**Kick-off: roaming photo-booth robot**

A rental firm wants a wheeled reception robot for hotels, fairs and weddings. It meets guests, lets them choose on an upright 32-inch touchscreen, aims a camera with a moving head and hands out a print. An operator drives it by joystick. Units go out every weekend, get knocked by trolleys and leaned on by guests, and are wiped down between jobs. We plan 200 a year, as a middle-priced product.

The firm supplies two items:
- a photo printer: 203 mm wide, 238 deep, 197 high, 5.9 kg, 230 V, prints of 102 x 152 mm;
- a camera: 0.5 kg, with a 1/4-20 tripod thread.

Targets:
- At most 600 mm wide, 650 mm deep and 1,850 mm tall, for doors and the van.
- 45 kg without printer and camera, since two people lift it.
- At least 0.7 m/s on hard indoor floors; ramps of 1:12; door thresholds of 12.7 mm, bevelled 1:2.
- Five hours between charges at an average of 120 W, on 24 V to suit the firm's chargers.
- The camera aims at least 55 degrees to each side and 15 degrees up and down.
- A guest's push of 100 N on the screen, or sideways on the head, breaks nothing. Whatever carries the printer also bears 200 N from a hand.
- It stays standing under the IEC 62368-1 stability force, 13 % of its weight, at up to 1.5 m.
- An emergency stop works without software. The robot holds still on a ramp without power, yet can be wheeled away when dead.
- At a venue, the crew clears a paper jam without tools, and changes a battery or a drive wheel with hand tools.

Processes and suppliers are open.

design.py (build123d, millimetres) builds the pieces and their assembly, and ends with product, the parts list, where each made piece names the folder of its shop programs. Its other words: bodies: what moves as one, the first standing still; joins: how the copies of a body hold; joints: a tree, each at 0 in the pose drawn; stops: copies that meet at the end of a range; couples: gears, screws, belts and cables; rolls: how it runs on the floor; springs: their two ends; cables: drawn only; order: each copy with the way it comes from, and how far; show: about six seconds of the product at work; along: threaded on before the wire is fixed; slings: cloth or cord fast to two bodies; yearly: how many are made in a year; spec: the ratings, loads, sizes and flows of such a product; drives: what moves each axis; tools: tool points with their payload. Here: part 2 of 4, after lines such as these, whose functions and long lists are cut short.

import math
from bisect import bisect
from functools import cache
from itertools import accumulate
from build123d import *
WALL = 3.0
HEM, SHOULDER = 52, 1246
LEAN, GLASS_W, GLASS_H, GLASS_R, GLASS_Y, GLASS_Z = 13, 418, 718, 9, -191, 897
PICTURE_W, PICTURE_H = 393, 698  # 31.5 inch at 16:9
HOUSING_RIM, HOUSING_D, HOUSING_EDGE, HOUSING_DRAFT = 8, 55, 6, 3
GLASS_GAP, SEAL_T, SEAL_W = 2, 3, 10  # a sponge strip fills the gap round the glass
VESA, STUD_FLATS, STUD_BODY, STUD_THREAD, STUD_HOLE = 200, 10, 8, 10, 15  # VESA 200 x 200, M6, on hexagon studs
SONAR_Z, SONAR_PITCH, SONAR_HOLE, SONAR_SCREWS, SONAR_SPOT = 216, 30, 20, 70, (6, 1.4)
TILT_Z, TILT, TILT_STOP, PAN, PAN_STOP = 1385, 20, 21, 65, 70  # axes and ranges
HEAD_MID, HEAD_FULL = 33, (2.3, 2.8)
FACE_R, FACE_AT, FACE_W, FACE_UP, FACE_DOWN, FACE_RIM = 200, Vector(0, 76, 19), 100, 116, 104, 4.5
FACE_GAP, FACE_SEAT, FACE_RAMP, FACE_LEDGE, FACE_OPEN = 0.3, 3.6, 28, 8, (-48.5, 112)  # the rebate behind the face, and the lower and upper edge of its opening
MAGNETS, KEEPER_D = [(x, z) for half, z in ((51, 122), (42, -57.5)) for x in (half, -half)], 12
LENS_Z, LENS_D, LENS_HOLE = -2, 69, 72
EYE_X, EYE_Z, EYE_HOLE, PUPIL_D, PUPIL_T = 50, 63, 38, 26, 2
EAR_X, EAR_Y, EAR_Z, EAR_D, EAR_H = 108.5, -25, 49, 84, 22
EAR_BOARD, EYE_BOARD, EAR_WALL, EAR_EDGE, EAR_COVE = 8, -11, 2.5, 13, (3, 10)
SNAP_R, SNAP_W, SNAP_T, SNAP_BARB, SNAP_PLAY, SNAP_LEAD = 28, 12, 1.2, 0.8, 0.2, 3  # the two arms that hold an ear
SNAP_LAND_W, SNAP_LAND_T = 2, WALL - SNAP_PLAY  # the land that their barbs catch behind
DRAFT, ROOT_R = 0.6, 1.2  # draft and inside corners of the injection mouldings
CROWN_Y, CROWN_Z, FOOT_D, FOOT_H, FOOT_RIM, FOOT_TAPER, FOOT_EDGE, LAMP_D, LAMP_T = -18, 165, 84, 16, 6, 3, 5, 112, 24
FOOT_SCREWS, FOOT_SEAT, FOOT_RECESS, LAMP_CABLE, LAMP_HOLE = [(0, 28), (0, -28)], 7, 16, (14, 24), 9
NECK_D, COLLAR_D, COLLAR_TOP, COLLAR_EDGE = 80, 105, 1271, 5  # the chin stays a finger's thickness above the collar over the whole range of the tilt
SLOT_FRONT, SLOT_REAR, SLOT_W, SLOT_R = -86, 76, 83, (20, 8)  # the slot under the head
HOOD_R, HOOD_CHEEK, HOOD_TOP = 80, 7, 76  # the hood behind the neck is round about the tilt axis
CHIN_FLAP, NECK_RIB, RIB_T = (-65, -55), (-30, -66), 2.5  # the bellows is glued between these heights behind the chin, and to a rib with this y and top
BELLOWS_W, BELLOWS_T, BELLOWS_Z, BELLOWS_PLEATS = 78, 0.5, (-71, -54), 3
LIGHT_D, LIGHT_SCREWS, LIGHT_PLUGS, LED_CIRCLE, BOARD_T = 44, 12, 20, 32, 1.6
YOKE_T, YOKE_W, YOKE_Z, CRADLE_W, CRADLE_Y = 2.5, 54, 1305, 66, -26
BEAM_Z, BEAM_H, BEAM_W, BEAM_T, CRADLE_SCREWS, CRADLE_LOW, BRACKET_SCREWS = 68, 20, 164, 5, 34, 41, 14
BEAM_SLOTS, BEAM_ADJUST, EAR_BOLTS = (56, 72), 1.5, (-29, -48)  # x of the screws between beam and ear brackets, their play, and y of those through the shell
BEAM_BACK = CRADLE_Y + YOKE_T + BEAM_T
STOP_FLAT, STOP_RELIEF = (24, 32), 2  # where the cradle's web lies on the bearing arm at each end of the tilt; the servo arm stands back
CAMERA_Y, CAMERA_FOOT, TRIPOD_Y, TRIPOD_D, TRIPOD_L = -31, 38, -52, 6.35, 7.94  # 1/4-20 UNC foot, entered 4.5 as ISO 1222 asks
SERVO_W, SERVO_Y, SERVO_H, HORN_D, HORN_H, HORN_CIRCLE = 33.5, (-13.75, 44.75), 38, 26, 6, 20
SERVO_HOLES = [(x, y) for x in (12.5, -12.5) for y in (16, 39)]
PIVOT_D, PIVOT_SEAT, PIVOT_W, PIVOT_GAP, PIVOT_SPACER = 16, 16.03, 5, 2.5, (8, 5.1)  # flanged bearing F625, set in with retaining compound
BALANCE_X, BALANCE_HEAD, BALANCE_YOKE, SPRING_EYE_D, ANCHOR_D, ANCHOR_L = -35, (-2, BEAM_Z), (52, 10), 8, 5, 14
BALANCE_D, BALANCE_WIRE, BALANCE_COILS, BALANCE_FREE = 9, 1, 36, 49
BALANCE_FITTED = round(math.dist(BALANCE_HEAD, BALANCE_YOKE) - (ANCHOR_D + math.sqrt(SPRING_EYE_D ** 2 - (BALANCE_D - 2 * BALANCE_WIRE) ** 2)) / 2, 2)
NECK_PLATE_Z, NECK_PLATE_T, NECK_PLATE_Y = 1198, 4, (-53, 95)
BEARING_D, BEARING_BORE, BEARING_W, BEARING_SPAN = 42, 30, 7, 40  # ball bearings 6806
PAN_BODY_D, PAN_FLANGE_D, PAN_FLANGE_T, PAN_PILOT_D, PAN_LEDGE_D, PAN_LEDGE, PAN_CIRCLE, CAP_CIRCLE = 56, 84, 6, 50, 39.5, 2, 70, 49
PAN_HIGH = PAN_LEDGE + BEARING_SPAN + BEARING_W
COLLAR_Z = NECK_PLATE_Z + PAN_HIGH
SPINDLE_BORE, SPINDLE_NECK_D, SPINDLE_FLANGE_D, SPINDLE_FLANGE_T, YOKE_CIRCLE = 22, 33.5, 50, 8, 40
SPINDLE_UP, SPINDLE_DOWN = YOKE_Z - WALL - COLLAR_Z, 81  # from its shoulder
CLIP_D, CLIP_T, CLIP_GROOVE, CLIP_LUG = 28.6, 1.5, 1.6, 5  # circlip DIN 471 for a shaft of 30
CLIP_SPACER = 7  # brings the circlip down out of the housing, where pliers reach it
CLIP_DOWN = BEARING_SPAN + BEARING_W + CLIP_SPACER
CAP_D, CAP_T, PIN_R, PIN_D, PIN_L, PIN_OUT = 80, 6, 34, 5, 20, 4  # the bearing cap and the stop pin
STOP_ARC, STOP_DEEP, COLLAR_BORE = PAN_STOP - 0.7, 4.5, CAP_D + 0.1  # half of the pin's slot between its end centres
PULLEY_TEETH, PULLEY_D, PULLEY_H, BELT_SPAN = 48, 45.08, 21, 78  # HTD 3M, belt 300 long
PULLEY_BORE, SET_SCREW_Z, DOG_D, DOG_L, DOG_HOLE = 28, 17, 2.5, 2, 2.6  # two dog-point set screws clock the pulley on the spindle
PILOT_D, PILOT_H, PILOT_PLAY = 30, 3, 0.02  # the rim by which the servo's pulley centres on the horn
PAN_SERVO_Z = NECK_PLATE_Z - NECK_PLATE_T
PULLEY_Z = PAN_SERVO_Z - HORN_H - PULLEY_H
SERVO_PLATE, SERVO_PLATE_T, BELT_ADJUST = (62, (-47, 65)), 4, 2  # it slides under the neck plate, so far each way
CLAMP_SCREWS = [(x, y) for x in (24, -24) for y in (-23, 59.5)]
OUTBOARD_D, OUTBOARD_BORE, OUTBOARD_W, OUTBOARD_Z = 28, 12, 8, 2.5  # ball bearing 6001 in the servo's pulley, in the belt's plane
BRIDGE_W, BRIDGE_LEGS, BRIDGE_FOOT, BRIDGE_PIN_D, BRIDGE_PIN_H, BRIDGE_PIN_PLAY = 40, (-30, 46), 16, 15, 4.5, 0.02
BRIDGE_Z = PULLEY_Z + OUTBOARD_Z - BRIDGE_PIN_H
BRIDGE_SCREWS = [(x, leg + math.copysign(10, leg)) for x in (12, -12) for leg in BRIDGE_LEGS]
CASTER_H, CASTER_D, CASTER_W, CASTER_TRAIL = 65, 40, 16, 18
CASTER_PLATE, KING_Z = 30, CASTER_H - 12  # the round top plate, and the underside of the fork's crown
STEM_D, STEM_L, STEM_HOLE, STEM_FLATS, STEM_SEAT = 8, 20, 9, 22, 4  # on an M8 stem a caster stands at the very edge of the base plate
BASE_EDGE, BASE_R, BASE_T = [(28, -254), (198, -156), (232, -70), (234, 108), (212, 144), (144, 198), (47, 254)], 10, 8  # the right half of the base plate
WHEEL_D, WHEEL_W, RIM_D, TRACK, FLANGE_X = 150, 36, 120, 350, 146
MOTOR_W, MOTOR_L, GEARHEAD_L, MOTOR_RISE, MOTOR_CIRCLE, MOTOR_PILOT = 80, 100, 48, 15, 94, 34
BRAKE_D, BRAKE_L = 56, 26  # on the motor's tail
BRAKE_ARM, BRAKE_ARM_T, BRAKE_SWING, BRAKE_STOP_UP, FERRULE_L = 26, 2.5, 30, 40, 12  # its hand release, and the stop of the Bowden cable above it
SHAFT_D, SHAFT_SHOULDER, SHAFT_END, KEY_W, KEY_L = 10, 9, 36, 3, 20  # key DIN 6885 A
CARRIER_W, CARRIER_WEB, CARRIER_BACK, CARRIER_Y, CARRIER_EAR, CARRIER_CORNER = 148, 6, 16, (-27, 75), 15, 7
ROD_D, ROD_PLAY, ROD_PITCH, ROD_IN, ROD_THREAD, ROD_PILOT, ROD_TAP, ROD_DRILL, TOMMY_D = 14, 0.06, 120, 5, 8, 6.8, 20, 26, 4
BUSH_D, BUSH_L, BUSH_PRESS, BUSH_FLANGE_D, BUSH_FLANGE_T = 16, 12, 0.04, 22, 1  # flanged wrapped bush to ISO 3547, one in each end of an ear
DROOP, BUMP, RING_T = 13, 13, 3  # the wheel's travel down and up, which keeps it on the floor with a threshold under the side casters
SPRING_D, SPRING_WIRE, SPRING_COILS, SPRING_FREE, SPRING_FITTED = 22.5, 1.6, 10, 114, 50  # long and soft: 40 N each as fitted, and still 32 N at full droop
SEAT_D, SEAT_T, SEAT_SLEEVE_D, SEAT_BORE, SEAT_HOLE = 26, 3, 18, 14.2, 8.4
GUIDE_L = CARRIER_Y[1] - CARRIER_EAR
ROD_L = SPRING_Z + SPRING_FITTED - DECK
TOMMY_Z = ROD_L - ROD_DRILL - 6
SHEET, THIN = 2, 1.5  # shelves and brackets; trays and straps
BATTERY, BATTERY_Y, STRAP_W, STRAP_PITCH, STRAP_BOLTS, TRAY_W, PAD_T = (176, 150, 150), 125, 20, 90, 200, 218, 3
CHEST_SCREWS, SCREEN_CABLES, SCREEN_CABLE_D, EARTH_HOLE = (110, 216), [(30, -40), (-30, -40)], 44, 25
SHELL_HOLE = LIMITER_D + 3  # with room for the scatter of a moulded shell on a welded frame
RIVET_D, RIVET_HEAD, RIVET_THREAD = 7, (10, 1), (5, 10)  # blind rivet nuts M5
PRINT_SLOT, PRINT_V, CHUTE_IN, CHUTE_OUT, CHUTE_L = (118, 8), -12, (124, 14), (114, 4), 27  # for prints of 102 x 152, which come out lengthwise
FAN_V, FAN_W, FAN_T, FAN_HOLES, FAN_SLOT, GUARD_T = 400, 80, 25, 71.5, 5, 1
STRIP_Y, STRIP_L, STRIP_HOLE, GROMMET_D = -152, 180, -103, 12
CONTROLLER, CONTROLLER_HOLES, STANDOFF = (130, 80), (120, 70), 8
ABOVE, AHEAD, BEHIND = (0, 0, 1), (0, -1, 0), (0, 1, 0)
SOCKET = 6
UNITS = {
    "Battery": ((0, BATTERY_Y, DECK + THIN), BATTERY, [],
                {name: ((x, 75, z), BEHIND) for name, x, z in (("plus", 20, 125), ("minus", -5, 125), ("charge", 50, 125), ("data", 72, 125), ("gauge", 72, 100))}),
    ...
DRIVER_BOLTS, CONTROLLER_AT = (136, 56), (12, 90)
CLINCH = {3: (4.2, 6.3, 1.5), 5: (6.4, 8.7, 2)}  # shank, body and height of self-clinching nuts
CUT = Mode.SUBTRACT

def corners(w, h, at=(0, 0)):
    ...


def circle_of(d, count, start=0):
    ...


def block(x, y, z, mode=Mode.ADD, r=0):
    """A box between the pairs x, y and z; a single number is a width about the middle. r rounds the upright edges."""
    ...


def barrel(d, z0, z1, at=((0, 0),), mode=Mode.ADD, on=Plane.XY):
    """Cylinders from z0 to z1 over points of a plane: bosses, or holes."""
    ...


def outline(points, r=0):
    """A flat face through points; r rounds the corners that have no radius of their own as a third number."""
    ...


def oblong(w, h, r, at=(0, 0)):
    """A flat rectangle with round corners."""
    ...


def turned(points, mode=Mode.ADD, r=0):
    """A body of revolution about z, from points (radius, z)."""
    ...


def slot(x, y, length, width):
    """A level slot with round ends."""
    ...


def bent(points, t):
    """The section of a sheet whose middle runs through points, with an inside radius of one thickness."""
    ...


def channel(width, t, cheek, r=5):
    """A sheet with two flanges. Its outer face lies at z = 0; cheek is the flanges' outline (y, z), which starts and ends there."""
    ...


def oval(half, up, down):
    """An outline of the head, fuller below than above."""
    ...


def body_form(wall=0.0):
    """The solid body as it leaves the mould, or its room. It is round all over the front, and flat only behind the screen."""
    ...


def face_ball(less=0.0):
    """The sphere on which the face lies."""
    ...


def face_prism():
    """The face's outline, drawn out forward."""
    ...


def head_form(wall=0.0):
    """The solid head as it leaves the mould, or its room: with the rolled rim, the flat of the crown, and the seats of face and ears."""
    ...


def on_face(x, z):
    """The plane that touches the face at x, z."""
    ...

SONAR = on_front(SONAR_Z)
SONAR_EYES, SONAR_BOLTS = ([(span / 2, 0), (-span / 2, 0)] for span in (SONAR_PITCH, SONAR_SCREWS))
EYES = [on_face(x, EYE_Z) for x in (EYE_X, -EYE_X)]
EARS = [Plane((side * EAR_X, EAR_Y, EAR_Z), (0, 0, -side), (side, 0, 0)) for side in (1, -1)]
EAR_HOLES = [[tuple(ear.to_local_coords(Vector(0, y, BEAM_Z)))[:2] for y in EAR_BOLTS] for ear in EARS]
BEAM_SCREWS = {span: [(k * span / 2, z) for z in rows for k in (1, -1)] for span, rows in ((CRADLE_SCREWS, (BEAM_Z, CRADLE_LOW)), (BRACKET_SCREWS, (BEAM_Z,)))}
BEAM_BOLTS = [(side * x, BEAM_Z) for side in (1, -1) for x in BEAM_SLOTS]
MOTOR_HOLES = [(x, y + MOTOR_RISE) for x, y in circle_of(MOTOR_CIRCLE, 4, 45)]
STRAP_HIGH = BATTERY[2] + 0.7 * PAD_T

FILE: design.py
def make_battery_strap():
    leg, foot, top = BATTERY[0] / 2 + 0.5 + THIN / 2, TRAY_W / 2 - 1, STRAP_HIGH + THIN / 2
    with BuildPart() as part:
        extrude(Plane.XZ * bent([(-foot, THIN / 2), (-leg, THIN / 2), (-leg, top), (leg, top), (leg, THIN / 2), (foot, THIN / 2)], THIN), STRAP_W / 2, both=True)
        barrel(5.5, 0, THIN, [(STRAP_BOLTS / 2, 0), (-STRAP_BOLTS / 2, 0)], CUT)
    return part.part


def make_strap_pad():
    # squeezed by 30 per cent
    with BuildPart() as part:
        block(BATTERY[0] - 20, STRAP_W - 2, (0, PAD_T), r=2)
    return part.part


# ================================================================ suspension
CARRIER_OUTLINE = [(-CARRIER_W / 2, CARRIER_Y[1], 2), (-CARRIER_W / 2, CARRIER_EAR, 2), (-MOTOR_W / 2, CARRIER_EAR, CARRIER_CORNER), (-MOTOR_W / 2, CARRIER_Y[0], 4),
                   (MOTOR_W / 2, CARRIER_Y[0], 4), (MOTOR_W / 2, CARRIER_EAR, CARRIER_CORNER), (CARRIER_W / 2, CARRIER_EAR, 2), (CARRIER_W / 2, CARRIER_Y[1], 2)]
CARRIER_SLOT, CARRIER_PILOT = MOTOR_W + 1, MOTOR_PILOT + 0.2


def make_motor_carrier():
    # z is the wheel's axle, y is up
    with BuildPart() as part:
        extrude(Plane.XY.offset(-CARRIER_BACK) * outline(CARRIER_OUTLINE), CARRIER_BACK + CARRIER_WEB, dir=ABOVE)
        block(CARRIER_SLOT, 200, (-CARRIER_BACK, 0), CUT)
        block(CARRIER_SLOT + 2 * CARRIER_CORNER, (CARRIER_Y[0], CARRIER_EAR), (-CARRIER_BACK, 0), CUT)
        barrel(CARRIER_PILOT, 0, CARRIER_WEB, mode=CUT)
        barrel(5.5, 0, CARRIER_WEB, MOTOR_HOLES, CUT)
        add(Solid.make_cone(CARRIER_PILOT / 2 + 0.5, CARRIER_PILOT / 2, 0.5), mode=CUT)
        for x in (ROD_PITCH / 2, -ROD_PITCH / 2):
            top = Plane((x, CARRIER_Y[1], -ROD_IN), z_dir=AHEAD)
            barrel(BUSH_D, 0, GUIDE_L, mode=CUT, on=top)
            add(Solid.make_cone(BUSH_D / 2 + 0.5, BUSH_D / 2, 0.5, top), mode=CUT)
    return part.part


def make_guide_rod():
    # it stands on its whole end face: tapped M8 at both ends, with a hole for a tommy bar
    r, tap, drill = (ROD_D - ROD_PLAY) / 2, ROD_THREAD / 2, ROD_PILOT / 2
    end = [(0, ROD_DRILL), (drill, ROD_DRILL - 2), (drill, ROD_TAP), (tap, ROD_TAP), (tap, 0), (r - 0.5, 0), (r, 0.5)]
    with BuildPart() as part:
        turned(end + [(x, ROD_L - z) for x, z in end[::-1]])
        barrel(TOMMY_D, -ROD_D, ROD_D, [(0, TOMMY_Z)], CUT, Plane.YZ)
    return part.part


def make_spring():
    with BuildPart() as part:
        barrel(SPRING_D, 0, SPRING_FITTED)
        barrel(SPRING_D - 2 * SPRING_WIRE, 0, SPRING_FITTED, mode=CUT)
    return part.part


def make_spring_seat():
    # its sleeve guides the spring and is the upper stop
    low, sleeve = BUMP - SPRING_FITTED, SEAT_SLEEVE_D / 2
    with BuildPart() as part:
        turned([(SEAT_BORE / 2, low), (sleeve - 0.5, low), (sleeve, low + 0.5), (sleeve, 0), (SEAT_D / 2, 0), (SEAT_D / 2, SEAT_T), (SEAT_HOLE / 2, SEAT_T), (SEAT_HOLE / 2, 0), (SEAT_BORE / 2, 0)])
    return part.part


def make_bump_ring():
    # the lower stop
    with BuildPart() as part:
        barrel(BUSH_FLANGE_D, 0, RING_T)
        barrel(SEAT_BORE, 0, RING_T, mode=CUT)
    return part.part


# ================================================================ neck
PAN_TAPS = 8


def make_pan_housing():
    # both bearings are pushed in from the top, H7, and held between its ledge and the cap
    bore, body, flange, pilot, ledge = (d / 2 for d in (BEARING_D, PAN_BODY_D, PAN_FLANGE_D, PAN_PILOT_D, PAN_LEDGE_D))
    with BuildPart() as part:
        turned([(ledge, -NECK_PLATE_T), (pilot - 0.5, -NECK_PLATE_T), (pilot, 0.5 - NECK_PLATE_T), (pilot, 0), (flange, 0), (flange, PAN_FLANGE_T), (body, PAN_FLANGE_T, 0.8),
                (body, PAN_HIGH - 0.5), (body - 0.5, PAN_HIGH), (bore + 0.5, PAN_HIGH), (bore, PAN_HIGH - 0.5), (bore, PAN_LEDGE), (ledge, PAN_LEDGE)])
        barrel(4.5, 0, PAN_FLANGE_T, circle_of(PAN_CIRCLE, 4, 45), CUT)
        barrel(3, PAN_HIGH - PAN_TAPS, PAN_HIGH, circle_of(CAP_CIRCLE, 3, 90), CUT)
        barrel(2.5, PAN_HIGH - PAN_TAPS - 2, PAN_HIGH, circle_of(CAP_CIRCLE, 3, 90), CUT)
    return part.part


SPACER_OUT, SPACER_IN = BEARING_D - 0.1, 38


def make_bearing_spacer():
    # between the outer rings
    long = BEARING_SPAN - BEARING_W
    with BuildPart() as part:
        turned([(SPACER_IN / 2, 0), (SPACER_OUT / 2, 0), (SPACER_OUT / 2, long - 0.5), (SPACER_OUT / 2 - 0.5, long), (SPACER_IN / 2, long)])
    return part.part


SET_SCREW_WAYS = ((0, 1, 0), (-1, 0, 0))


def make_pan_spindle():
    # hollow for the head's cables; the pulley goes up against a shoulder, and its set screws enter two holes
    bore, end, seat, neck, flange = (d / 2 for d in (SPINDLE_BORE, PULLEY_BORE, BEARING_BORE, SPINDLE_NECK_D, SPINDLE_FLANGE_D))
    clip, under, step = -CLIP_DOWN, SPINDLE_UP - SPINDLE_FLANGE_T, PULLEY_Z + PULLEY_H - COLLAR_Z
    with BuildPart() as part:
        turned([(bore + 1, -SPINDLE_DOWN), (end - 0.5, -SPINDLE_DOWN), (end, 0.5 - SPINDLE_DOWN), (end, step), (seat - 0.3, step), (seat, step + 0.3),
                (seat, clip - CLIP_GROOVE), (CLIP_D / 2, clip - CLIP_GROOVE), (CLIP_D / 2, clip), (seat, clip),
                (seat, 0), (neck, 0), (neck, under, 0.4), (flange, under), (flange, SPINDLE_UP), (bore + 1, SPINDLE_UP), (bore, SPINDLE_UP - 1), (bore, 1 - SPINDLE_DOWN)])
        barrel(4, under, SPINDLE_UP, circle_of(YOKE_CIRCLE, 4, 45), CUT)
        for way in SET_SCREW_WAYS:
            barrel(DOG_HOLE, 0, seat, mode=CUT, on=Plane((0, 0, PULLEY_Z + SET_SCREW_Z - COLLAR_Z), z_dir=way))
    return part.part


CLIP_SPACER_BORE = BEARING_BORE + 0.1


def make_clip_spacer():
    # between the lower bearing's inner ring and the circlip
    with BuildPart() as part:
        barrel(SPINDLE_NECK_D, 0, CLIP_SPACER)
        barrel(CLIP_SPACER_BORE, 0, CLIP_SPACER, mode=CUT)
    return part.part


def make_servo_plate():
    # carries the pan servo and its bridge; four screws clamp it from above, where a driver reaches them with the belt on
    with BuildPart() as part:
        block(*SERVO_PLATE, (-SERVO_PLATE_T, 0), r=4)
        barrel(PILOT_D + 2, -SERVO_PLATE_T, 0, mode=CUT)
        barrel(3.4, -SERVO_PLATE_T, 0, SERVO_HOLES, CUT)
        barrel(4, -SERVO_PLATE_T, 0, CLAMP_SCREWS + BRIDGE_SCREWS, CUT)
    return part.part


def make_pulley_bridge():
    # takes the belt's pull off the servo's shaft; it centres itself on the bearing before its screws are tightened
    (front, rear), floor, foot = BRIDGE_LEGS, -YOKE_T / 2, PAN_SERVO_Z - SERVO_PLATE_T - BRIDGE_Z - YOKE_T / 2
    section = [(front - BRIDGE_FOOT, foot), (front, foot), (front, floor), (rear, floor), (rear, foot), (rear + BRIDGE_FOOT, foot)]
    with BuildPart() as part:
        extrude(Plane.YZ * bent(section, YOKE_T), BRIDGE_W / 2, both=True)
        barrel(5.5, -YOKE_T, 0, mode=CUT)
        barrel(4.5, foot - YOKE_T, foot + YOKE_T, BRIDGE_SCREWS, CUT)
    return part.part


def make_bridge_pin():
    # stands on the bridge, in the bearing's inner ring; tapped M5 right through
    shoulder, seat, top = BRIDGE_PIN_D / 2, (OUTBOARD_BORE - BRIDGE_PIN_PLAY) / 2, BRIDGE_PIN_H + OUTBOARD_W
    with BuildPart() as part:
        turned([(2.5, 0), (shoulder, 0), (shoulder, BRIDGE_PIN_H), (seat, BRIDGE_PIN_H), (seat, top - 0.5), (seat - 0.5, top), (2.5, top)])
    return part.part

def make_bearing_cap():
    # holds the bearings down, has the stop pin's slot, and centres the collar
    r = CAP_D / 2
    with BuildPart() as part:
        turned([(PAN_LEDGE_D / 2, 0), (r, 0), (r, CAP_T - 0.5), (r - 0.5, CAP_T), (PAN_LEDGE_D / 2, CAP_T)])
        barrel(3.4, 0, CAP_T, circle_of(CAP_CIRCLE, 3, 90), CUT)
        with BuildSketch(Plane.XY.offset(CAP_T)):
            SlotArc(Edge.make_circle(PIN_R, start_angle=90 - STOP_ARC, end_angle=90 + STOP_ARC), PIN_D + 1)
        extrude(amount=-STOP_DEEP, mode=CUT)
        barrel(DOG_HOLE, r - 2 * DOG_L, r, mode=CUT, on=COLLAR_SCREW)
    return part.part


COLLAR_SCREW, COLLAR_LOW, COLLAR_HIGH, COLLAR_MOUTH = Plane((0, 0, CAP_T / 2), z_dir=AHEAD), SHOULDER + 0.2 - COLLAR_Z, COLLAR_TOP - COLLAR_Z, NECK_D + 2


def make_collar():
    # it goes on after the body and covers the neck's hole; a dog-point set screw behind the screen holds it on the cap
    r, bore, mouth = COLLAR_D / 2, COLLAR_BORE / 2, COLLAR_MOUTH / 2
    with BuildPart() as part:
        turned([(bore, COLLAR_LOW), (r, COLLAR_LOW), (r, COLLAR_HIGH, COLLAR_EDGE), (mouth, COLLAR_HIGH, 1), (mouth, CAP_T), (bore, CAP_T)])
        barrel(4, bore - 1, r, mode=CUT, on=COLLAR_SCREW)
    return part.part


SLEEVE_L, ARM_AXIS = YOKE_Z - COLLAR_Z - CAP_T - 1, TILT_Z - YOKE_Z
SLEEVE_RIM = ARM_AXIS - HOOD_R + HOOD_CHEEK


def sleeve_form(wall=0.0):
    """The solid sleeve with its hood, or the room above its floor."""
    lean, low = math.tan(math.radians(DRAFT)), 0 if wall else -SLEEVE_L
    r = lambda z: NECK_D / 2 - wall + lean * z
    with BuildPart(mode=Mode.PRIVATE) as part:
        barrel(2 * (HOOD_R - wall), -NECK_D, NECK_D, [(0, ARM_AXIS)], on=Plane.YZ)
        cheeks = [(hand * (r(z) - 0.6), z) for hand, z in ((1, -1), (1, HOOD_TOP), (-1, HOOD_TOP), (-1, -1))]
        extrude(Plane.XZ * outline(cheeks), 2 * HOOD_R, dir=BEHIND, mode=Mode.INTERSECT)
        turned([(0, low), (r(low), low, ROOT_R if wall else 0), (r(HOOD_TOP), HOOD_TOP), (0, HOOD_TOP)])
    return part.part


def above_sleeve(reach=2 * HOOD_R):
    """All that lies over the sleeve's rim, where its mould parts: level in front, then up along the hood's cheeks."""
    with BuildPart(mode=Mode.PRIVATE) as part:
        barrel(2 * (HOOD_R - HOOD_CHEEK), -reach, reach, [(0, ARM_AXIS)], on=Plane.YZ)
        block(2 * reach, (-reach, 0), (SLEEVE_RIM, reach))
        block(2 * reach, (0, reach), (HOOD_TOP, reach))
    return part.part


def make_neck_sleeve():
    # its wall goes up to a hood with two cheeks, which shuts the back of the slot under the head at every angle
    lean, lip, bore, inner = math.tan(math.radians(DRAFT)), SPINDLE_BORE / 2 + 0.6, SPINDLE_BORE / 2 - 1.5, NECK_D / 2 - WALL
    seat, pin, boss = PIN_L - PIN_OUT - SLEEVE_L, PIN_D / 2 + 0.05, PIN_D / 2 + 2
    middle, high = NECK_RIB[0] + RIB_T / 2 - lean * (ARM_AXIS + BELLOWS_Z[0]), 2 * ROOT_R
    root = [(RIB_T / 2 + high, -1), (RIB_T / 2 + high, 0), (RIB_T / 2, 0, ROOT_R), (RIB_T / 2 - lean * high, high)]
    with BuildPart(mode=Mode.PRIVATE) as rib:
        extrude(Plane.YZ * outline([(middle + hand * y, *rest) for hand in (1, -1) for y, *rest in root[::hand]]), NECK_D, both=True)
        barrel(NECK_D - RIB_T, -1, high, mode=Mode.INTERSECT)
        extrude(oblong(BELLOWS_W, RIB_T, 0, (0, middle)), ARM_AXIS + NECK_RIB[1], dir=ABOVE, taper=DRAFT)
        for hand in (1, -1):
            block((hand * 26, hand * NECK_D), 2 * NECK_D, (0, SLEEVE_RIM), CUT)
    with BuildPart(mode=Mode.PRIVATE) as cores:
        turned([(0, -SLEEVE_L), (pin + lean * (PIN_L - PIN_OUT), -SLEEVE_L), (pin, seat), (pin - 0.5, seat), (pin + 0.2, 0), (0, 0)])
    with BuildPart() as part:
        add(sleeve_form())
        add([sleeve_form(RIB_T), above_sleeve()], mode=CUT)
        turned([(0, -SLEEVE_L), (inner + lean * (SLEEVE_L - WALL), -SLEEVE_L), (inner, -WALL, ROOT_R), (0, -WALL)], CUT)
        # its middle stands up through the yoke's feet, to centre them and to guard the cables
        barrel(2 * bore, -WALL, 0, mode=CUT)
        turned([(bore, 0), (lip, 0), (lip - 7 * lean, 7, 0.6), (bore + 7 * lean, 7, 1.2)])
        # a rib takes the bellows that shuts the slot's front
        add(rib.part)
        # the stop pin's boss, cored from both ends, and the yoke's screw holes
        extrude(Pos(0, PIN_R, -SLEEVE_L) * outline([(boss, boss), (-boss, boss), (-boss, -boss, 4), (boss, -boss, 4)]), SLEEVE_L - WALL, dir=ABOVE, taper=-DRAFT)
        add(Pos(0, PIN_R) * cores.part, mode=CUT)
        barrel(4.5, -WALL, 0, circle_of(YOKE_CIRCLE, 4, 45), CUT)
    return part.part


def stop_flat(end, relief):
    """The edge of an arm that faces the cradle's web at the end of the tilt, above (1) or below (-1) the axis, from the bottom up."""
    return [(p.X, ARM_AXIS + p.Y, 2) for p in (Vector(CRADLE_Y + YOKE_T + relief, end * along).rotate(Axis.Z, -end * TILT_STOP) for along in STOP_FLAT[::end])]


def yoke_arm(side, floor, rear, heel, relief=0):
    """One arm of the yoke, reaching back to rear from heel upward. The feet of the two lie one on the other, under the same four screws."""
    x, z, top = side * (YOKE_W - YOKE_T) / 2, floor + YOKE_T / 2, ARM_AXIS + 19
    cheek = [(-20, 0, 0), (-20, 15), (-3, 29), (-3, 36), *stop_flat(-1, relief), (-20, ARM_AXIS, 20), *stop_flat(1, relief), (16, top), (rear, top), (rear, ARM_AXIS + heel), (24, 16), (24, 0, 0)]
    extrude(Plane.XZ * bent([(-side * 21, z), (x, z), (x, top + STOP_FLAT[1])], YOKE_T), rear, both=True)
    extrude(Plane.YZ * outline(cheek, 5), YOKE_W, both=True, mode=Mode.INTERSECT)
    barrel(SPINDLE_BORE + 1.6, floor, floor + YOKE_T, mode=CUT)
    barrel(4.5, floor, floor + YOKE_T, circle_of(YOKE_CIRCLE, 4, 45), CUT)


def make_servo_arm():
    with BuildPart() as part:
        yoke_arm(1, 0, 48, -22, STOP_RELIEF)
        barrel(HORN_D + 2, 0, YOKE_W, [(0, ARM_AXIS)], CUT, Plane.YZ)
        barrel(3.4, 0, YOKE_W, [(y, ARM_AXIS + x) for x, y in SERVO_HOLES], CUT, Plane.YZ)
    return part.part


def make_bearing_arm():
    # its tail carries the balance spring's anchor
    with BuildPart() as part:
        yoke_arm(-1, YOKE_T, BALANCE_YOKE[0] + 7, 3)
        barrel(PIVOT_SEAT, -YOKE_W, 0, [(0, ARM_AXIS)], CUT, Plane.YZ)
        barrel(4.5, -YOKE_W, 0, [(BALANCE_YOKE[0], ARM_AXIS + BALANCE_YOKE[1])], CUT, Plane.YZ)
    return part.part


def make_cradle():
    # joins horn and pivot to the head's beam; its web stops the tilt on the bearing arm's edge, so the servo's shaft bears none of it
    arm, low, high = CRADLE_W / 2, -STOP_FLAT[1] - 3, BEAM_Z - BEAM_H / 2 - 3
    with BuildPart() as part:
        channel(CRADLE_W, YOKE_T, [(low, 0), (low, CRADLE_Y), (-12, CRADLE_Y - 17), (12, CRADLE_Y - 17), (high, -14), (high, 0)])
        extrude(outline([(-27, 0, 0), (27, 0, 0), (27, BEAM_Z + 8), (-27, BEAM_Z + 8)], 4), YOKE_T, dir=(0, 0, -1))
        barrel(3.4, -YOKE_T, 0, sum(BEAM_SCREWS.values(), []), CUT)
        barrel(3.4, 0, arm, [(y, z + CRADLE_Y) for y, z in circle_of(HORN_CIRCLE, 4, 45)], CUT, Plane.YZ)
        barrel(5.1, -arm, 0, [(0, CRADLE_Y)], CUT, Plane.YZ)
    return part.part


def make_camera_bracket():
    # the camera is screwed to it on the bench; the slot sets the lens flush with the face
    floor = LENS_Z - CAMERA_FOOT - YOKE_T / 2
    with BuildPart() as part:
        extrude(Plane.YZ * bent([(BEAM_Z + 8, YOKE_T / 2), (floor, YOKE_T / 2), (floor, CRADLE_Y - TRIPOD_Y + 12)], YOKE_T), 25, both=True)
        extrude(outline([(-25, -50), (25, -50), (25, 15, 5), (13, 32, 5), (13, BEAM_Z + 8, 4), (-13, BEAM_Z + 8, 4), (-13, 32, 5), (-25, 15, 5)]), 50, dir=ABOVE, mode=Mode.INTERSECT)
        barrel(3.4, 0, YOKE_T, BEAM_SCREWS[BRACKET_SCREWS], CUT)
        extrude(Plane((0, floor, CRADLE_Y - TRIPOD_Y), (0, 0, 1), (0, 1, 0)) * slot(0, 0, 10, 6.6), YOKE_T, both=True, mode=CUT)
    return part.part


def make_pivot_spacer():
    # bears on the bearing's inner ring
    with BuildPart() as part:
        barrel(PIVOT_SPACER[0], 0, PIVOT_GAP)
        barrel(PIVOT_SPACER[1], 0, PIVOT_GAP, mode=CUT)
    return part.part


def make_balance_spring():
    # hooked at both ends
    with BuildPart() as part:
        barrel(BALANCE_D, 0, BALANCE_FITTED)
        barrel(BALANCE_D - 2 * BALANCE_WIRE, 0, BALANCE_FITTED, mode=CUT)
    return part.part


# ================================================================ head
def neck_slot():
    """The opening under the head, seen from above."""
    half, (front, rear) = SLOT_W / 2, SLOT_R
    return outline([(-half, SLOT_FRONT, front), (half, SLOT_FRONT, front), (half, SLOT_REAR, rear), (-half, SLOT_REAR, rear)])


def face_opening():
    """The opening behind the face, seen from the front. It leaves a ledge above and below for the magnets."""
    with BuildSketch(mode=Mode.PRIVATE) as shape:
        add(Pos(0, HEAD_MID) * Face(oval(FACE_W - FACE_LEDGE, FACE_UP - FACE_LEDGE, FACE_DOWN - FACE_LEDGE)))
        with Locations((0, sum(FACE_OPEN) / 2)):
            Rectangle(2 * FACE_W, FACE_OPEN[1] - FACE_OPEN[0], mode=Mode.INTERSECT)
        fillet(shape.vertices(), FACE_LEDGE)
    return shape.face()


def ear_slot(more=0.0):
    """The opening under an ear, for its leads and its two arms, which lie against its ends."""
    return oblong(SNAP_W + 2 * (SNAP_PLAY + more) + 5, 2 * (SNAP_R + more), 2.5 + more)


CROWN = Plane((0, CROWN_Y, CROWN_Z), (1, 0, 0), ABOVE)
HEAD_HOLES = [(CROWN, FOOT_SCREWS, 3.4), (CROWN, [LAMP_CABLE], LAMP_HOLE), *[(ear, points, SHELL_HOLE) for ear, points in zip(EARS, EAR_HOLES)],
              *[(on_face(*at).offset(-FACE_SEAT), [(0, 0)], 8.2) for at in MAGNETS]]


def make_head_shell():
    # one seamless skin
    with BuildPart() as part:
        add(head_form())
        add(head_form(WALL), mode=CUT)
        # the openings for camera, neck and ears, and the holes for lamp, ear brackets and magnets
        extrude(Plane.XZ.offset(60) * face_opening(), 80, dir=AHEAD, mode=CUT)
        extrude(Pos(0, 0, -30) * neck_slot(), 70, dir=(0, 0, -1), mode=CUT)
        extrude([ear * ear_slot() for ear in EARS], 2 * WALL, both=True, mode=CUT)
        for plane, points, d in HEAD_HOLES:
            barrel(d, -WALL - 1, 1, points, CUT, plane)
        # the moulded wall varies, so it is skimmed from behind to one thickness where the ears' barbs catch
        extrude([ear.offset(-SNAP_LAND_T) * ear_slot(SNAP_LAND_W) for ear in EARS], -WALL, mode=CUT)
    return part.part


def make_head_beam():
    # screwed to the cradle; it carries the camera and, by two brackets, the shell
    half, stem, top, low, foot = BEAM_W / 2, CRADLE_SCREWS / 2 + 7, BEAM_Z + BEAM_H / 2, BEAM_Z - BEAM_H / 2, CRADLE_LOW - 7
    right = [(stem, foot), (stem, low), (half, low), (half, top)]
    with BuildPart() as part:
        extrude(outline(right + [(-x, z) for x, z in right[::-1]], 4), BEAM_T, dir=(0, 0, -1))
        extrude([slot(x, z, 5.5 + 2 * BEAM_ADJUST, 5.5) for x, z in BEAM_BOLTS], BEAM_T, dir=(0, 0, -1), mode=CUT)
        barrel(3, -BEAM_T, 0, sum(BEAM_SCREWS.values(), []), CUT)
        barrel(4, -BEAM_T, 0, [(BALANCE_X, BEAM_Z)], CUT)
    return part.part


def make_ear_bracket():
    # an angle from the back of the beam to the floor of an ear's seat; the ear hides its screws
    x, y = EAR_X - WALL - YOKE_T / 2, BEAM_BACK + YOKE_T / 2
    with BuildPart() as part:
        extrude(bent([(BEAM_SLOTS[0] - 9, y), (x, y), (x, EAR_BOLTS[1] - 9)], YOKE_T), BEAM_H / 2, both=True)
        barrel(CLINCH[5][0], -y - YOKE_T, YOKE_T - y, [(at, 0) for at in BEAM_SLOTS], CUT, Plane.XZ)
        barrel(CLINCH[5][0], x - YOKE_T, x + YOKE_T, [(at, 0) for at in EAR_BOLTS], CUT, Plane.YZ)
    return part.part


def make_face_panel():
    # four magnets hold it by steel discs, and a finger nail under its edge lifts it off
    with BuildPart() as part:
        add(face_ball())
        add(face_ball(WALL), mode=CUT)
        add(face_prism(), mode=Mode.INTERSECT)
        barrel(LENS_HOLE, 50, 150, [(0, LENS_Z)], CUT, Plane.XZ)
        # the eyes shine through holes, not through gaps in the paint
        for eye in EYES:
            barrel(EYE_HOLE, -8, 2, mode=CUT, on=eye)
    return part.part


LIGHT_HOLES = [(LIGHT_SCREWS / 2, 0), (-LIGHT_SCREWS / 2, 0)]


def make_eye_ring():
    # hollowed behind the ring to 1.5, so that the light comes through
    r, front, pupil = EYE_HOLE / 2 - 0.2, -0.3, PUPIL_D / 2 + 0.15
    behind = lambda x: math.sqrt((FACE_R - WALL - 0.1) ** 2 - x * x) - FACE_R
    with BuildPart() as part:
        turned([(0, front - PUPIL_T), (pupil, front - PUPIL_T), (pupil, front), (r, front), (r, behind(r)), (r + 4.5, behind(r + 4.5)), (r + 4.5, -7),
                (r - 1.5, -7), (r - 1.5, front - 1.5), (pupil + 1.3, front - 1.5), (pupil + 1.3, front - PUPIL_T - 1.5), (10, front - PUPIL_T - 1.5), (10, EYE_BOARD), (0, EYE_BOARD)])
        barrel(1.7, EYE_BOARD, EYE_BOARD + 6.5, LIGHT_HOLES, CUT)  # for its light board
    return part.part


def make_pupil():
    with BuildPart() as part:
        barrel(PUPIL_D, 0, PUPIL_T)
    return part.part


def ear_form(wall=0.0):
    """The solid ear, or its hollow."""
    r, top = EAR_D / 2 - wall, EAR_H - wall
    with BuildPart(mode=Mode.PRIVATE) as part:
        turned([(0, 0), (r, 0), (r - top * math.tan(math.radians(2 * DRAFT)), top, EAR_EDGE - wall), (0, top)])
    return part.part


def make_ear_cap():
    lean, roof, tip = math.tan(math.radians(DRAFT)), EAR_H - EAR_WALL / 2, -WALL - SNAP_LEAD
    inner, barb, half, grow = SNAP_R - SNAP_T, SNAP_R + SNAP_BARB, SNAP_W / 2, lean * roof
    # two arms snap through the head's wall; they are pressed together from inside to let go
    with BuildPart(mode=Mode.PRIVATE) as arm:
        hook = [(SNAP_R - 0.3, tip), (barb, -WALL - 0.5), (barb, -WALL), (SNAP_R, -WALL), (SNAP_R, 0), (barb, 0)]
        extrude(Plane.YZ * outline([(inner - grow, roof), (inner - lean * tip, tip), *hook, (barb + grow, roof)]), SNAP_W, both=True)
        extrude(Plane.XZ * outline([(hand * (half + lean * z), z) for hand, z in ((1, tip), (1, roof), (-1, roof), (-1, tip))]), EAR_D, both=True, mode=Mode.INTERSECT)
    with BuildPart() as part:
        add(ear_form())
        add(ear_form(EAR_WALL), mode=CUT)
        add([Rot(0, 0, turn) * arm.part for turn in (0, 180)])
        # two bosses for the light board
        with Locations(*[(x, y, EAR_BOARD) for x, y in LIGHT_HOLES]):
            Cone(2.3, 2.3 + lean * (roof - EAR_BOARD), roof - EAR_BOARD, align=(Align.CENTER, Align.CENTER, Align.MIN))
            Cone(0.88, 0.88 - 8 * lean, 8, align=(Align.CENTER, Align.CENTER, Align.MIN), mode=CUT)
    return part.part


def make_lamp_foot():
    r = FOOT_D / 2
    with BuildPart() as part:
        turned([(0, 0), (r, 0), (r, FOOT_RIM), (r - FOOT_TAPER, FOOT_H, FOOT_EDGE), (0, FOOT_H)])
        # seats of the lamp's 1/4-20 screw and of its own two, and the cable's hole
        barrel(6.6, 0, FOOT_H, mode=CUT)
        barrel(FOOT_RECESS, 0, FOOT_H - YOKE_T, mode=CUT)
        barrel(3.4, 0, FOOT_H, FOOT_SCREWS, CUT)
        barrel(7, FOOT_SEAT, FOOT_H, FOOT_SCREWS, CUT)
        barrel(LAMP_HOLE, 0, FOOT_H, [LAMP_CABLE], CUT)
    return part.part


def make_light_board():
    # six colour LEDs; the same board lights eyes and ears
    with BuildPart() as part:
        barrel(LIGHT_D, 0, BOARD_T)
        barrel(2.4, 0, BOARD_T, LIGHT_HOLES, CUT)
    return part.part


def make_controller():
    with BuildPart() as part:
        block(*CONTROLLER, (0, BOARD_T), r=3)
        barrel(3.2, 0, BOARD_T, corners(*CONTROLLER_HOLES), CUT)
    return part.part


# ================================================================ bought: standard parts
HEADS = {"ISO7380": {3: (5.7, 1.65, 2), 4: (7.6, 2.2, 2.5), 5: (9.5, 2.75, 3)}, "ISO4762": {3: (5.5, 3, 2.5), 4: (7, 4, 3), 5: (8.5, 5, 4), 8: (13, 8, 6)},
         "TAPPING": {2.2: (4.2, 1.8, 1.3)}, "UNC": {TRIPOD_D: (11, 3.4, 4)}}
NUTS = {3: (5.5, 2.4, 4), 4: (7, 3.2, 5), 5: (8, 4.7, 6.2), 6: (10, 5.2, 7), 8: (13, 6.8, 9.2)}  # across flats, height of the metal and overall height
PITCH = {3: 0.5, 4: 0.7, 5: 0.8, 6: 1, TRIPOD_D: 1.27, 8: 1.25}


def hexagon(flats, z0, z1, mode=Mode.ADD):
    extrude(Pos(0, 0, z0) * outline(circle_of(flats / math.cos(math.pi / 6), 6)), z1 - z0, dir=ABOVE, mode=mode)


@cache
def screw(kind, d, length):
    head, high, key = HEADS[kind][d]
    tip, point = (0.1 * d, 0.8 * d) if kind == "TAPPING" else (0.38 * d, 0.12 * d)
    top = [(head / 2, 0.9 * high), (0.45 * head, high)] if kind == "ISO4762" else [(head / 2, 0.15 * high), (0.45 * head, 0.4 * high), (0.22 * head + 0.2, high)]
    with BuildPart() as part:
        turned([(0, -length), (tip, -length), (d / 2, point - length), (d / 2, 0), (head / 2, 0), *top, (0, high)])
        hexagon(key, 0.45 * high, high, CUT)
    return part.part


@cache
def lock_nut(d):
    flats, metal, high = NUTS[d]
    with BuildPart() as part:
        hexagon(flats, 0, metal)
        turned([(0, metal), (0.47 * flats, metal), (0.4 * flats, high), (0, high)])
        barrel(d, 0, high, mode=CUT)
    return part.part


@cache
def ring(outside, bore, z0, z1):
    """Washers, standoffs, magnets, discs, pins and the inner rings of bearings."""
    with BuildPart() as part:
        barrel(outside, z0, z1)
        if bore:
            barrel(bore, z0, z1, mode=CUT)
    return part.part


@cache
def clinch_nut(d):
    shank, body, high = CLINCH[d]
    with BuildPart() as part:
        turned([(d / 2, -0.9), (shank / 2, -0.9), (shank / 2, 0), (body / 2, 0), (body / 2, high), (d / 2, high)])
    return part.part


@cache
def panel_nut(d):
    with BuildPart() as part:
        hexagon(d + 3, 0, 3)
        barrel(d, 0, 3, mode=CUT)
    return part.part


def outer_ring(inner, outside, wide, flange=0):
    """A ball bearing's outer ring with its shields, which stand back from its faces."""
    r, edge = outside / 2, outside / 2 - 0.16 * (outside - inner)
    rim = [(r, wide - flange), (r + 1, wide - flange), (r + 1, wide)] if flange else [(r, wide)]
    with BuildPart() as part:
        turned([(inner / 2 + 0.03, 0.3), (edge, 0.3), (edge, 0), (r, 0), *rim, (edge, wide), (edge, wide - 0.3), (inner / 2 + 0.03, wide - 0.3)])
    return part.part


def make_circlip():
    lug = CLIP_D / 2 + CLIP_LUG
    with BuildPart() as part:
        barrel(35, 0, CLIP_T)
        block(11, (13, lug), (0, CLIP_T), r=2)
        barrel(CLIP_D, 0, CLIP_T, mode=CUT)
        block(2, (10, lug), (0, CLIP_T), CUT)
        barrel(2, 0, CLIP_T, [(3.2, lug - 2.5), (-3.2, lug - 2.5)], CUT)
    return part.part


SET_SCREW_L = 8


def make_set_screw():
    with BuildPart() as part:
        turned([(0, -SET_SCREW_L), (DOG_D / 2, -SET_SCREW_L), (DOG_D / 2, DOG_L - SET_SCREW_L), (2, DOG_L - SET_SCREW_L), (2, 0), (0, 0)])
        hexagon(2, -2, 0, CUT)
    return part.part


def make_screen_stud():
    # one end clamps the screen's back to the screen, the other hangs it in the bracket
    low, high = -STUD_THREAD, STUD_BODY + STUD_THREAD
    with BuildPart() as part:
        turned([(0, low), (2.4, low), (3, low + 0.6), (3, high - 0.6), (2.4, high), (0, high)])
        hexagon(STUD_FLATS, 0, STUD_BODY)
    return part.part


ANCHOR_THREAD = 9


def make_spring_anchor():
    # the hook lies in its groove, behind the head
    r, groove = ANCHOR_D / 2, -BALANCE_X - YOKE_W / 2
    with BuildPart() as part:
        turned([(0, -ANCHOR_THREAD), (2, -ANCHOR_THREAD), (2, 0), (r, 0), (r, groove - 1), (r - 1, groove), (r, groove + 1), (r, ANCHOR_L - 1), (r + 2, ANCHOR_L - 1), (r + 2, ANCHOR_L), (0, ANCHOR_L)])
        hexagon(7, 0, 3)
    return part.part


def make_spring_eye():
    # screwed into the beam; the spring's other hook hangs in it
    high, r = BALANCE_HEAD[0] - BEAM_BACK, SPRING_EYE_D / 2 - 1
    with BuildPart() as part:
        turned([(0, -BEAM_T), (2, -BEAM_T), (2, high - SPRING_EYE_D), (0.8, high - r), (0, high - r)])
        hexagon(7, 0, 3)
        with Locations(Pos(0, 0, high) * Rot(0, -90, 0)):
            Torus(r, 1)
    return part.part


def make_rivet_nut():
    # set from outside; drawn without the bulge that it throws up behind the wall
    r, (head, high), (near, far) = RIVET_D / 2, RIVET_HEAD, RIVET_THREAD
    with BuildPart() as part:
        turned([(2.8, high), (head / 2, high), (head / 2, 0), (r, 0), (r, 0.5 - far), (r - 0.5, -far), (2.5, -far), (2.5, -near), (2.8, -near)])
    return part.part


def make_guide_bush():
    r, bore, flange, end = (BUSH_D + BUSH_PRESS) / 2, ROD_D / 2, BUSH_FLANGE_D / 2, BUSH_FLANGE_T - BUSH_L
    with BuildPart() as part:
        turned([(bore, end), (r - 0.3, end), (r, end + 0.6), (r, 0), (flange, 0), (flange, BUSH_FLANGE_T), (bore + 0.5, BUSH_FLANGE_T), (bore, BUSH_FLANGE_T - 0.5)])
    return part.part


# ================================================================ bought: running gear
def make_caster_plate():
    # with the kingpin below, and above it the stem on a hexagon for the spanner
    under, r, top = CASTER_H - STEM_SEAT, STEM_D / 2, CASTER_H + STEM_L
    with BuildPart() as part:
        turned([(0, KING_Z - 2.5), (5.5, KING_Z - 2.5), (5.5, KING_Z - 0.05), (3.5, KING_Z - 0.05), (3.5, KING_Z + 4), (13.5, KING_Z + 4), (CASTER_PLATE / 2, under), (0, under)])
        hexagon(STEM_FLATS, under, CASTER_H)
        turned([(0, CASTER_H), (r, CASTER_H), (r, top - 1), (r - 1, top), (0, top)])
    return part.part


def make_caster_fork():
    axle, inside, outside = [(-CASTER_TRAIL, CASTER_D / 2)], CASTER_W / 2 + 0.5, CASTER_W / 2 + 2
    with BuildPart() as part:
        barrel(29, KING_Z, KING_Z + 4)
        for side in (1, -1):
            extrude(Plane.YZ.offset(side * inside) * outline([(9, KING_Z + 1, 0), (-10, KING_Z + 1, 0), (-27, 14, 5), (-14, 13, 5), (9, 44, 8)]), outside - inside, dir=(side, 0, 0))
            barrel(8, side * outside, side * (outside + 1), axle, on=Plane.YZ)
        barrel(5, -outside, outside, axle, on=Plane.YZ)
        barrel(7.1, KING_Z, KING_Z + 4, mode=CUT)
    return part.part


def make_caster_wheel():
    r, side = CASTER_D / 2, CASTER_W / 2
    half = [(2.53, side + 0.4), (5.5, side + 0.4), (6.5, side - 2.5), (r - 7, side - 2.5), (r - 6, side), (r, side, 4)]
    with BuildPart() as part:
        turned(half + [(p[0], -p[1], *p[2:]) for p in half[::-1]])
    return part.part


MOTOR_GLAND = (0, MOTOR_RISE + MOTOR_W / 2 + 10, 22 - MOTOR_L)
BRAKE_GLAND = (0, MOTOR_RISE + BRAKE_D / 2 + SOCKET, -MOTOR_L - BRAKE_L / 2)
BRAKE_END = -MOTOR_L - BRAKE_L
BOWDEN_STOP = Plane((BRAKE_ARM, MOTOR_RISE + BRAKE_STOP_UP, BRAKE_END - BRAKE_ARM_T / 2), z_dir=BEHIND)


def make_gearmotor():
    # z is the output shaft, which lies below the motor's middle
    span = (MOTOR_RISE - MOTOR_W / 2, MOTOR_RISE + MOTOR_W / 2)
    with BuildPart() as part:
        block(MOTOR_W, span, (-GEARHEAD_L, 0), r=5)
        block(MOTOR_W, span, (-GEARHEAD_L - 8, -GEARHEAD_L), r=8)
        block(MOTOR_W - 2, (span[0] + 1, span[1] - 1), (-MOTOR_L, -GEARHEAD_L - 8), r=22)
        barrel(BRAKE_D, -MOTOR_L - BRAKE_L, -MOTOR_L, [(0, MOTOR_RISE)])
        barrel(8, 0, 10, on=Plane(BRAKE_GLAND, z_dir=AHEAD))
        # the seat of the brake's hand release, and the bracket and ferrule that stop its Bowden cable
        barrel(8.06, BRAKE_END, BRAKE_END + 8, [(0, MOTOR_RISE)], CUT)
        block((BRAKE_ARM - 10, BRAKE_ARM + 5), (MOTOR_RISE + 12, MOTOR_RISE + BRAKE_STOP_UP), (BRAKE_END, BRAKE_END + 4))
        block((BRAKE_ARM - 10, BRAKE_ARM + 5), (MOTOR_RISE + BRAKE_STOP_UP - 4, MOTOR_RISE + BRAKE_STOP_UP), (BRAKE_END - 6, BRAKE_END))
        barrel(8, 0, FERRULE_L, on=BOWDEN_STOP)
        barrel(2.5, -4, FERRULE_L, mode=CUT, on=BOWDEN_STOP)
        barrel(MOTOR_PILOT, 0, 3)
        barrel(14, 0, 14, on=Plane(MOTOR_GLAND, z_dir=AHEAD))
        barrel(15.06, -30, 3, mode=CUT)
        barrel(5, -12, 0, MOTOR_HOLES, CUT)
    return part.part


def make_brake_lever():
    # part of the gearmotor: lifted, its cam draws the brake's armature back; let go, the brake's springs return it
    with BuildPart() as part:
        barrel(8, -BRAKE_ARM_T, 8)
        barrel(14, -BRAKE_ARM_T, -0.1)
        extrude(Pos(0, 0, -BRAKE_ARM_T) * slot(BRAKE_ARM / 2, 0, BRAKE_ARM + 6, 6), BRAKE_ARM_T - 0.1, dir=ABOVE)
    return part.part


KEY_Z = (SHAFT_SHOULDER + SHAFT_END - KEY_L) / 2


def key_shape():
    return Plane((0, SHAFT_D / 2 - 0.6 * KEY_W, KEY_Z + KEY_L / 2), ABOVE, BEHIND) * slot(0, 0, KEY_L, KEY_W)


def make_output_shaft():
    with BuildPart() as part:
        turned([(0, -30), (7.5, -30), (7.5, SHAFT_SHOULDER), (SHAFT_D / 2, SHAFT_SHOULDER), (SHAFT_D / 2, SHAFT_END - 0.5), (SHAFT_D / 2 - 0.5, SHAFT_END), (2, SHAFT_END), (2, SHAFT_END - 12), (0, SHAFT_END - 12)])
        extrude(key_shape(), KEY_W, dir=BEHIND, mode=CUT)
    return part.part


def make_key():
    with BuildPart() as part:
        extrude(key_shape(), KEY_W, dir=BEHIND)
    return part.part


WHEEL_Z = (TRACK - WHEEL_W) / 2 - FLANGE_X


def make_rim():
    z0, z1, hub, r = WHEEL_Z, WHEEL_Z + WHEEL_W, SHAFT_END + 1, RIM_D / 2
    with BuildPart() as part:
        turned([(SHAFT_D / 2 + 0.01, SHAFT_SHOULDER), (13, SHAFT_SHOULDER), (13, z0 + 14, 3), (r - 4, z0 + 14, 3), (r - 4, z0), (r, z0), (r, z1), (r - 4, z1), (r - 4, z0 + 19, 3), (13, z0 + 19, 3), (13, hub), (SHAFT_D / 2 + 0.01, hub)])
        barrel(22, z0, z1, circle_of(70, 6), CUT)
        block(KEY_W + 0.02, (0, SHAFT_D / 2 + 1.4), (0, z1), CUT)
    return part.part


def make_tyre():
    with BuildPart() as part:
        turned([(RIM_D / 2, WHEEL_Z), (WHEEL_D / 2, WHEEL_Z, 9), (WHEEL_D / 2, WHEEL_Z + WHEEL_W, 9), (RIM_D / 2, WHEEL_Z + WHEEL_W)])
    return part.part


SERVO_PLUGS = {"in": ((7, SERVO_Y[1], -28), BEHIND), "on": ((-7, SERVO_Y[1], -28), BEHIND)}


def sockets(table, d=10):
    for at, way in table.values():
        barrel(d, -1, SOCKET, on=Plane(at, z_dir=way))


def make_servo():
    with BuildPart() as part:
        block(SERVO_W, SERVO_Y, (-SERVO_H, 0), r=3)
        sockets(SERVO_PLUGS, 8)
        barrel(10.06, -14, 0, mode=CUT)
        barrel(3, -6, 0, SERVO_HOLES, CUT)
    return part.part


def make_horn():
    with BuildPart() as part:
        barrel(10, -14, 0.5)
        barrel(HORN_D, 0.5, HORN_H)
        barrel(3, 0.5, HORN_H, circle_of(HORN_CIRCLE, 4, 45), CUT)
    return part.part


SET_SCREWS = [Plane(Vector(way) * (PULLEY_BORE / 2 + SET_SCREW_L - DOG_L) + Vector(0, 0, SET_SCREW_Z), z_dir=way) for way in SET_SCREW_WAYS]


def pulley(hub, flange):
    """The two pulleys have their flanges on opposite sides: these keep the belt between them, and it never has to pass over one."""
    r = PULLEY_D / 2
    turned([(0, 0), (r - 0.5, 0), (r, 0.5), (r, 12.5), (r - 0.5, 13), (0, 13)])
    barrel(1.8, 0, 13, circle_of(PULLEY_D - 0.6, PULLEY_TEETH), CUT)
    barrel(PULLEY_D + 5, flange, flange + 1)
    barrel(hub, 13, PULLEY_H)


def make_spindle_pulley():
    with BuildPart() as part:
        pulley(42, 12)
        barrel(PULLEY_BORE + 0.02, 0, PULLEY_H, mode=CUT)
        for plane in SET_SCREWS:
            barrel(4, -8, 2, mode=CUT, on=plane)
    return part.part

def make_servo_pulley():
    # the recess for the horn and the bearing's seat are bored true to each other, so the bearing turns on the servo's axis
    recess, top = (HORN_D + PILOT_PLAY) / 2, PULLEY_H + PILOT_H
    with BuildPart() as part:
        pulley(34, 0)
        turned([(recess, PULLEY_H), (PILOT_D / 2, PULLEY_H), (PILOT_D / 2, top), (recess + 0.5, top), (recess, top - 0.5)])
        barrel(OUTBOARD_D + 0.02, 0, PULLEY_H - 6, mode=CUT)
        barrel(3.4, 0, PULLEY_H, circle_of(HORN_CIRCLE, 4, 45), CUT)
    return part.part


def make_belt():
    # drawn without its teeth
    with BuildPart() as part:
        extrude(slot(BELT_SPAN / 2, 0, BELT_SPAN + PULLEY_D + 2.6, PULLEY_D + 2.6), 9, dir=ABOVE)
        extrude(slot(BELT_SPAN / 2, 0, BELT_SPAN + PULLEY_D, PULLEY_D), 9, dir=ABOVE, mode=CUT)
    return part.part


def make_neck_bellows():
    # pleated coated cloth with a flap at each end: it keeps fingers out of the front of the slot under the head
    (low, high), front, rear, ledge = BELLOWS_Z, SLOT_FRONT, NECK_RIB[0] - BELLOWS_T / 2, FACE_SEAT + WALL
    step = (rear - front - 3) / (2 * BELLOWS_PLEATS)
    pleats = [(front + k * step, high if k % 2 else low) for k in range(1, 2 * BELLOWS_PLEATS + 1)]
    with BuildPart() as part:
        block(BELLOWS_W, (-FACE_R, front), CHIN_FLAP)
        add(face_ball(ledge + BELLOWS_T), mode=CUT)
        extrude(Plane.YZ * bent([(-FACE_R, CHIN_FLAP[0]), (front, CHIN_FLAP[0]), *pleats, (rear, low), (rear, NECK_RIB[1])], BELLOWS_T), BELLOWS_W / 2, both=True)
        add(face_ball(ledge), mode=Mode.INTERSECT)
    return part.part


# ================================================================ bought: electrics and fittings
@cache
def make_unit(name):
    _, (w, d, h), taps, table = UNITS[name]
    with BuildPart() as part:
        block(w, d, (0, h))
        fillet(part.edges().filter_by(Axis.X if name == "Battery" else Axis.Z), min(w, d, 80) / 10)
        if name == "Motor driver":
            block(DRIVER_BOLTS[0] + 14, d, (0, 3), r=4)
            barrel(4.5, 0, 3, corners(*DRIVER_BOLTS), CUT)
        if name in ("Motor driver", "Inverter", "Converter", "Computer"):
            for k in range(-4, 5):
                block((k * w / 16 - w / 8 - w / 64, k * w / 16 - w / 8 + w / 64), d / 2.4, (h - 4, h), CUT)
        if name == "Printer":
            block(w - 30, (d / 2 - 2, d / 2), (12, h - 40), CUT)
            block(CHUTE_OUT[0], (d / 2 - 20, d / 2), (74, 82), CUT)
        sockets(table)
        if taps:
            barrel(4, 0, 9, taps, CUT)
    return part.part


# x, and width, height and length of the moulded plugs: IEC 60320 C13, HDMI A and USB B
SCREEN_PLUGS = {"mains": (30, 30, 20, 45), "video": (-40, 11, 20, 30), "touch": (-20, 12, 12, 30)}


def make_touchscreen():
    back, v = THIN - HOUSING_D, SCREEN_CABLES[0][1]
    with BuildPart() as part:
        block(GLASS_W, GLASS_H, (-SEAL_W - 1, 0), r=GLASS_R)
        block(PICTURE_W, PICTURE_H, (-0.6, 0), CUT)
        # the panel, its electronics and the VESA 200 x 200 threads
        block(GLASS_W - 6, GLASS_H - 6, (-26, -SEAL_W), r=5)
        block(VESA + 60, VESA + 120, (back, -26), r=10)
        barrel(6, back, back + 13, corners(VESA, VESA), CUT)
        # drawn with the plugs of its three cords in place
        for x, wide, high, long in SCREEN_PLUGS.values():
            block((x - wide / 2, x + wide / 2), (v - high / 2, v + high / 2), (back - long, back), r=2)
    return part.part


def make_glass_seal():
    # stuck round the edge of glass and frame; the housing squeezes it by a third
    span = (-SEAL_W - 0.3, -0.3)
    with BuildPart() as part:
        block(GLASS_W + 2 * SEAL_T, GLASS_H + 2 * SEAL_T, span, r=GLASS_R + SEAL_T)
        block(GLASS_W, GLASS_H, span, CUT, GLASS_R)
    return part.part


CAMERA_PLUG = {"usb": ((46, -50, -8), (1, 0, 0))}


def make_camera():
    # y is the lens axis, with the front toward -y
    front, r = CAMERA_Y - 42, LENS_D / 2
    with BuildPart() as part:
        block((-70, 46), (front, CAMERA_Y), (-CAMERA_FOOT, 34), r=8)
        block((-70, -42), (front - 14, CAMERA_Y), (-CAMERA_FOOT, 28), r=10)
        extrude(Plane.XZ.offset(-CAMERA_Y) * outline([(-24, 30, 0), (24, 30, 0), (14, 48), (-14, 48)], 3), 42, dir=AHEAD)
        lens = [(0, 0), (r - 3, 0), (r - 3, 5), (r, 6), (r, 43), (r - 1.5, 44.5), (r - 7, 44.5), (r - 8, 41), (19, 41), (18, 43), (14, 43), (12, 38), (7, 39.5), (0, 40)]
        revolve(Plane((0, front, 0), (0, 0, 1), (1, 0, 0)) * outline(lens), Axis.Y)
        sockets(CAMERA_PLUG)
        barrel(TRIPOD_D, -CAMERA_FOOT, 6 - CAMERA_FOOT, [(0, TRIPOD_Y)], CUT)
    return part.part


LAMP_PLUG = {"power": ((LAMP_CABLE[0], LAMP_T / 2 - 2, 40), BEHIND)}


def make_lamp():
    r, half = LAMP_D / 2, LAMP_T / 2
    with BuildPart() as part:
        section = [(0, half - 1), (r - 7, half - 1), (r - 6, half), (r, half, 4), (r, -half, 8), (0, -half)]
        revolve(Plane((0, 0, r + 2), (0, 0, 1), (1, 0, 0)) * outline(section), Axis((0, 0, r + 2), BEHIND))
        block(30, LAMP_T - 8, (0, 10), r=7)
        sockets(LAMP_PLUG, 8)
        barrel(TRIPOD_D, 0, 6, mode=CUT)
    return part.part


SONAR_PLUG = {"signal": ((0, 0, -18), (0, 0, -1))}


def make_sonar():
    with BuildPart() as part:
        # its two feet lie to the round of the belly
        barrel(8, -4, 0, SONAR_BOLTS)
        add(SONAR.offset(-WALL).location.inverse() * body_form(WALL), mode=Mode.INTERSECT)
        block(SONAR_SCREWS + 12, 26, (-18, -4), r=5)
        barrel(SONAR_HOLE - 0.8, -4, WALL - 0.6, SONAR_EYES)
        barrel(SONAR_HOLE - 4, WALL - 1.6, WALL, SONAR_EYES, CUT)
        barrel(3, -11, 0, SONAR_BOLTS, CUT)
        sockets(SONAR_PLUG, 8)
    return part.part


def make_floor_light():
    with BuildPart() as part:
        block(STRIP_L, 10, (-4, 0))
    return part.part


def make_grommet():
    # the push-in kind: a flange below and a tapered lip above
    r = GROMMET_D / 2
    with BuildPart() as part:
        turned([(3, -2), (r + 2, -2), (r + 2, 0, 0), (r, 0, 0), (r, BASE_T, 0), (r + 0.8, BASE_T, 0), (r - 1, BASE_T + 3, 0), (3, BASE_T + 3)], r=0.8)
    return part.part


FAN_PLUG = {"power": ((FAN_W / 2, 0, -12), (1, 0, 0))}


def make_fan():
    with BuildPart() as part:
        block(FAN_W, FAN_W, (-FAN_T, 0), r=5)
        barrel(FAN_W - 4, -FAN_T, 0, mode=CUT)
        barrel(30, -FAN_T, -2)
        with PolarLocations(22, 7), Locations(Pos(0, 0, -12) * Rot(35, 0, 0)):
            Box(28, 20, 1.2)
        block(FAN_W - 2, 4, (-FAN_T, 2 - FAN_T))
        block(4, FAN_W - 2, (-FAN_T, 2 - FAN_T))
        barrel(4.3, -FAN_T, 0, corners(FAN_HOLES, FAN_HOLES), CUT)
        sockets(FAN_PLUG, 6)
    return part.part
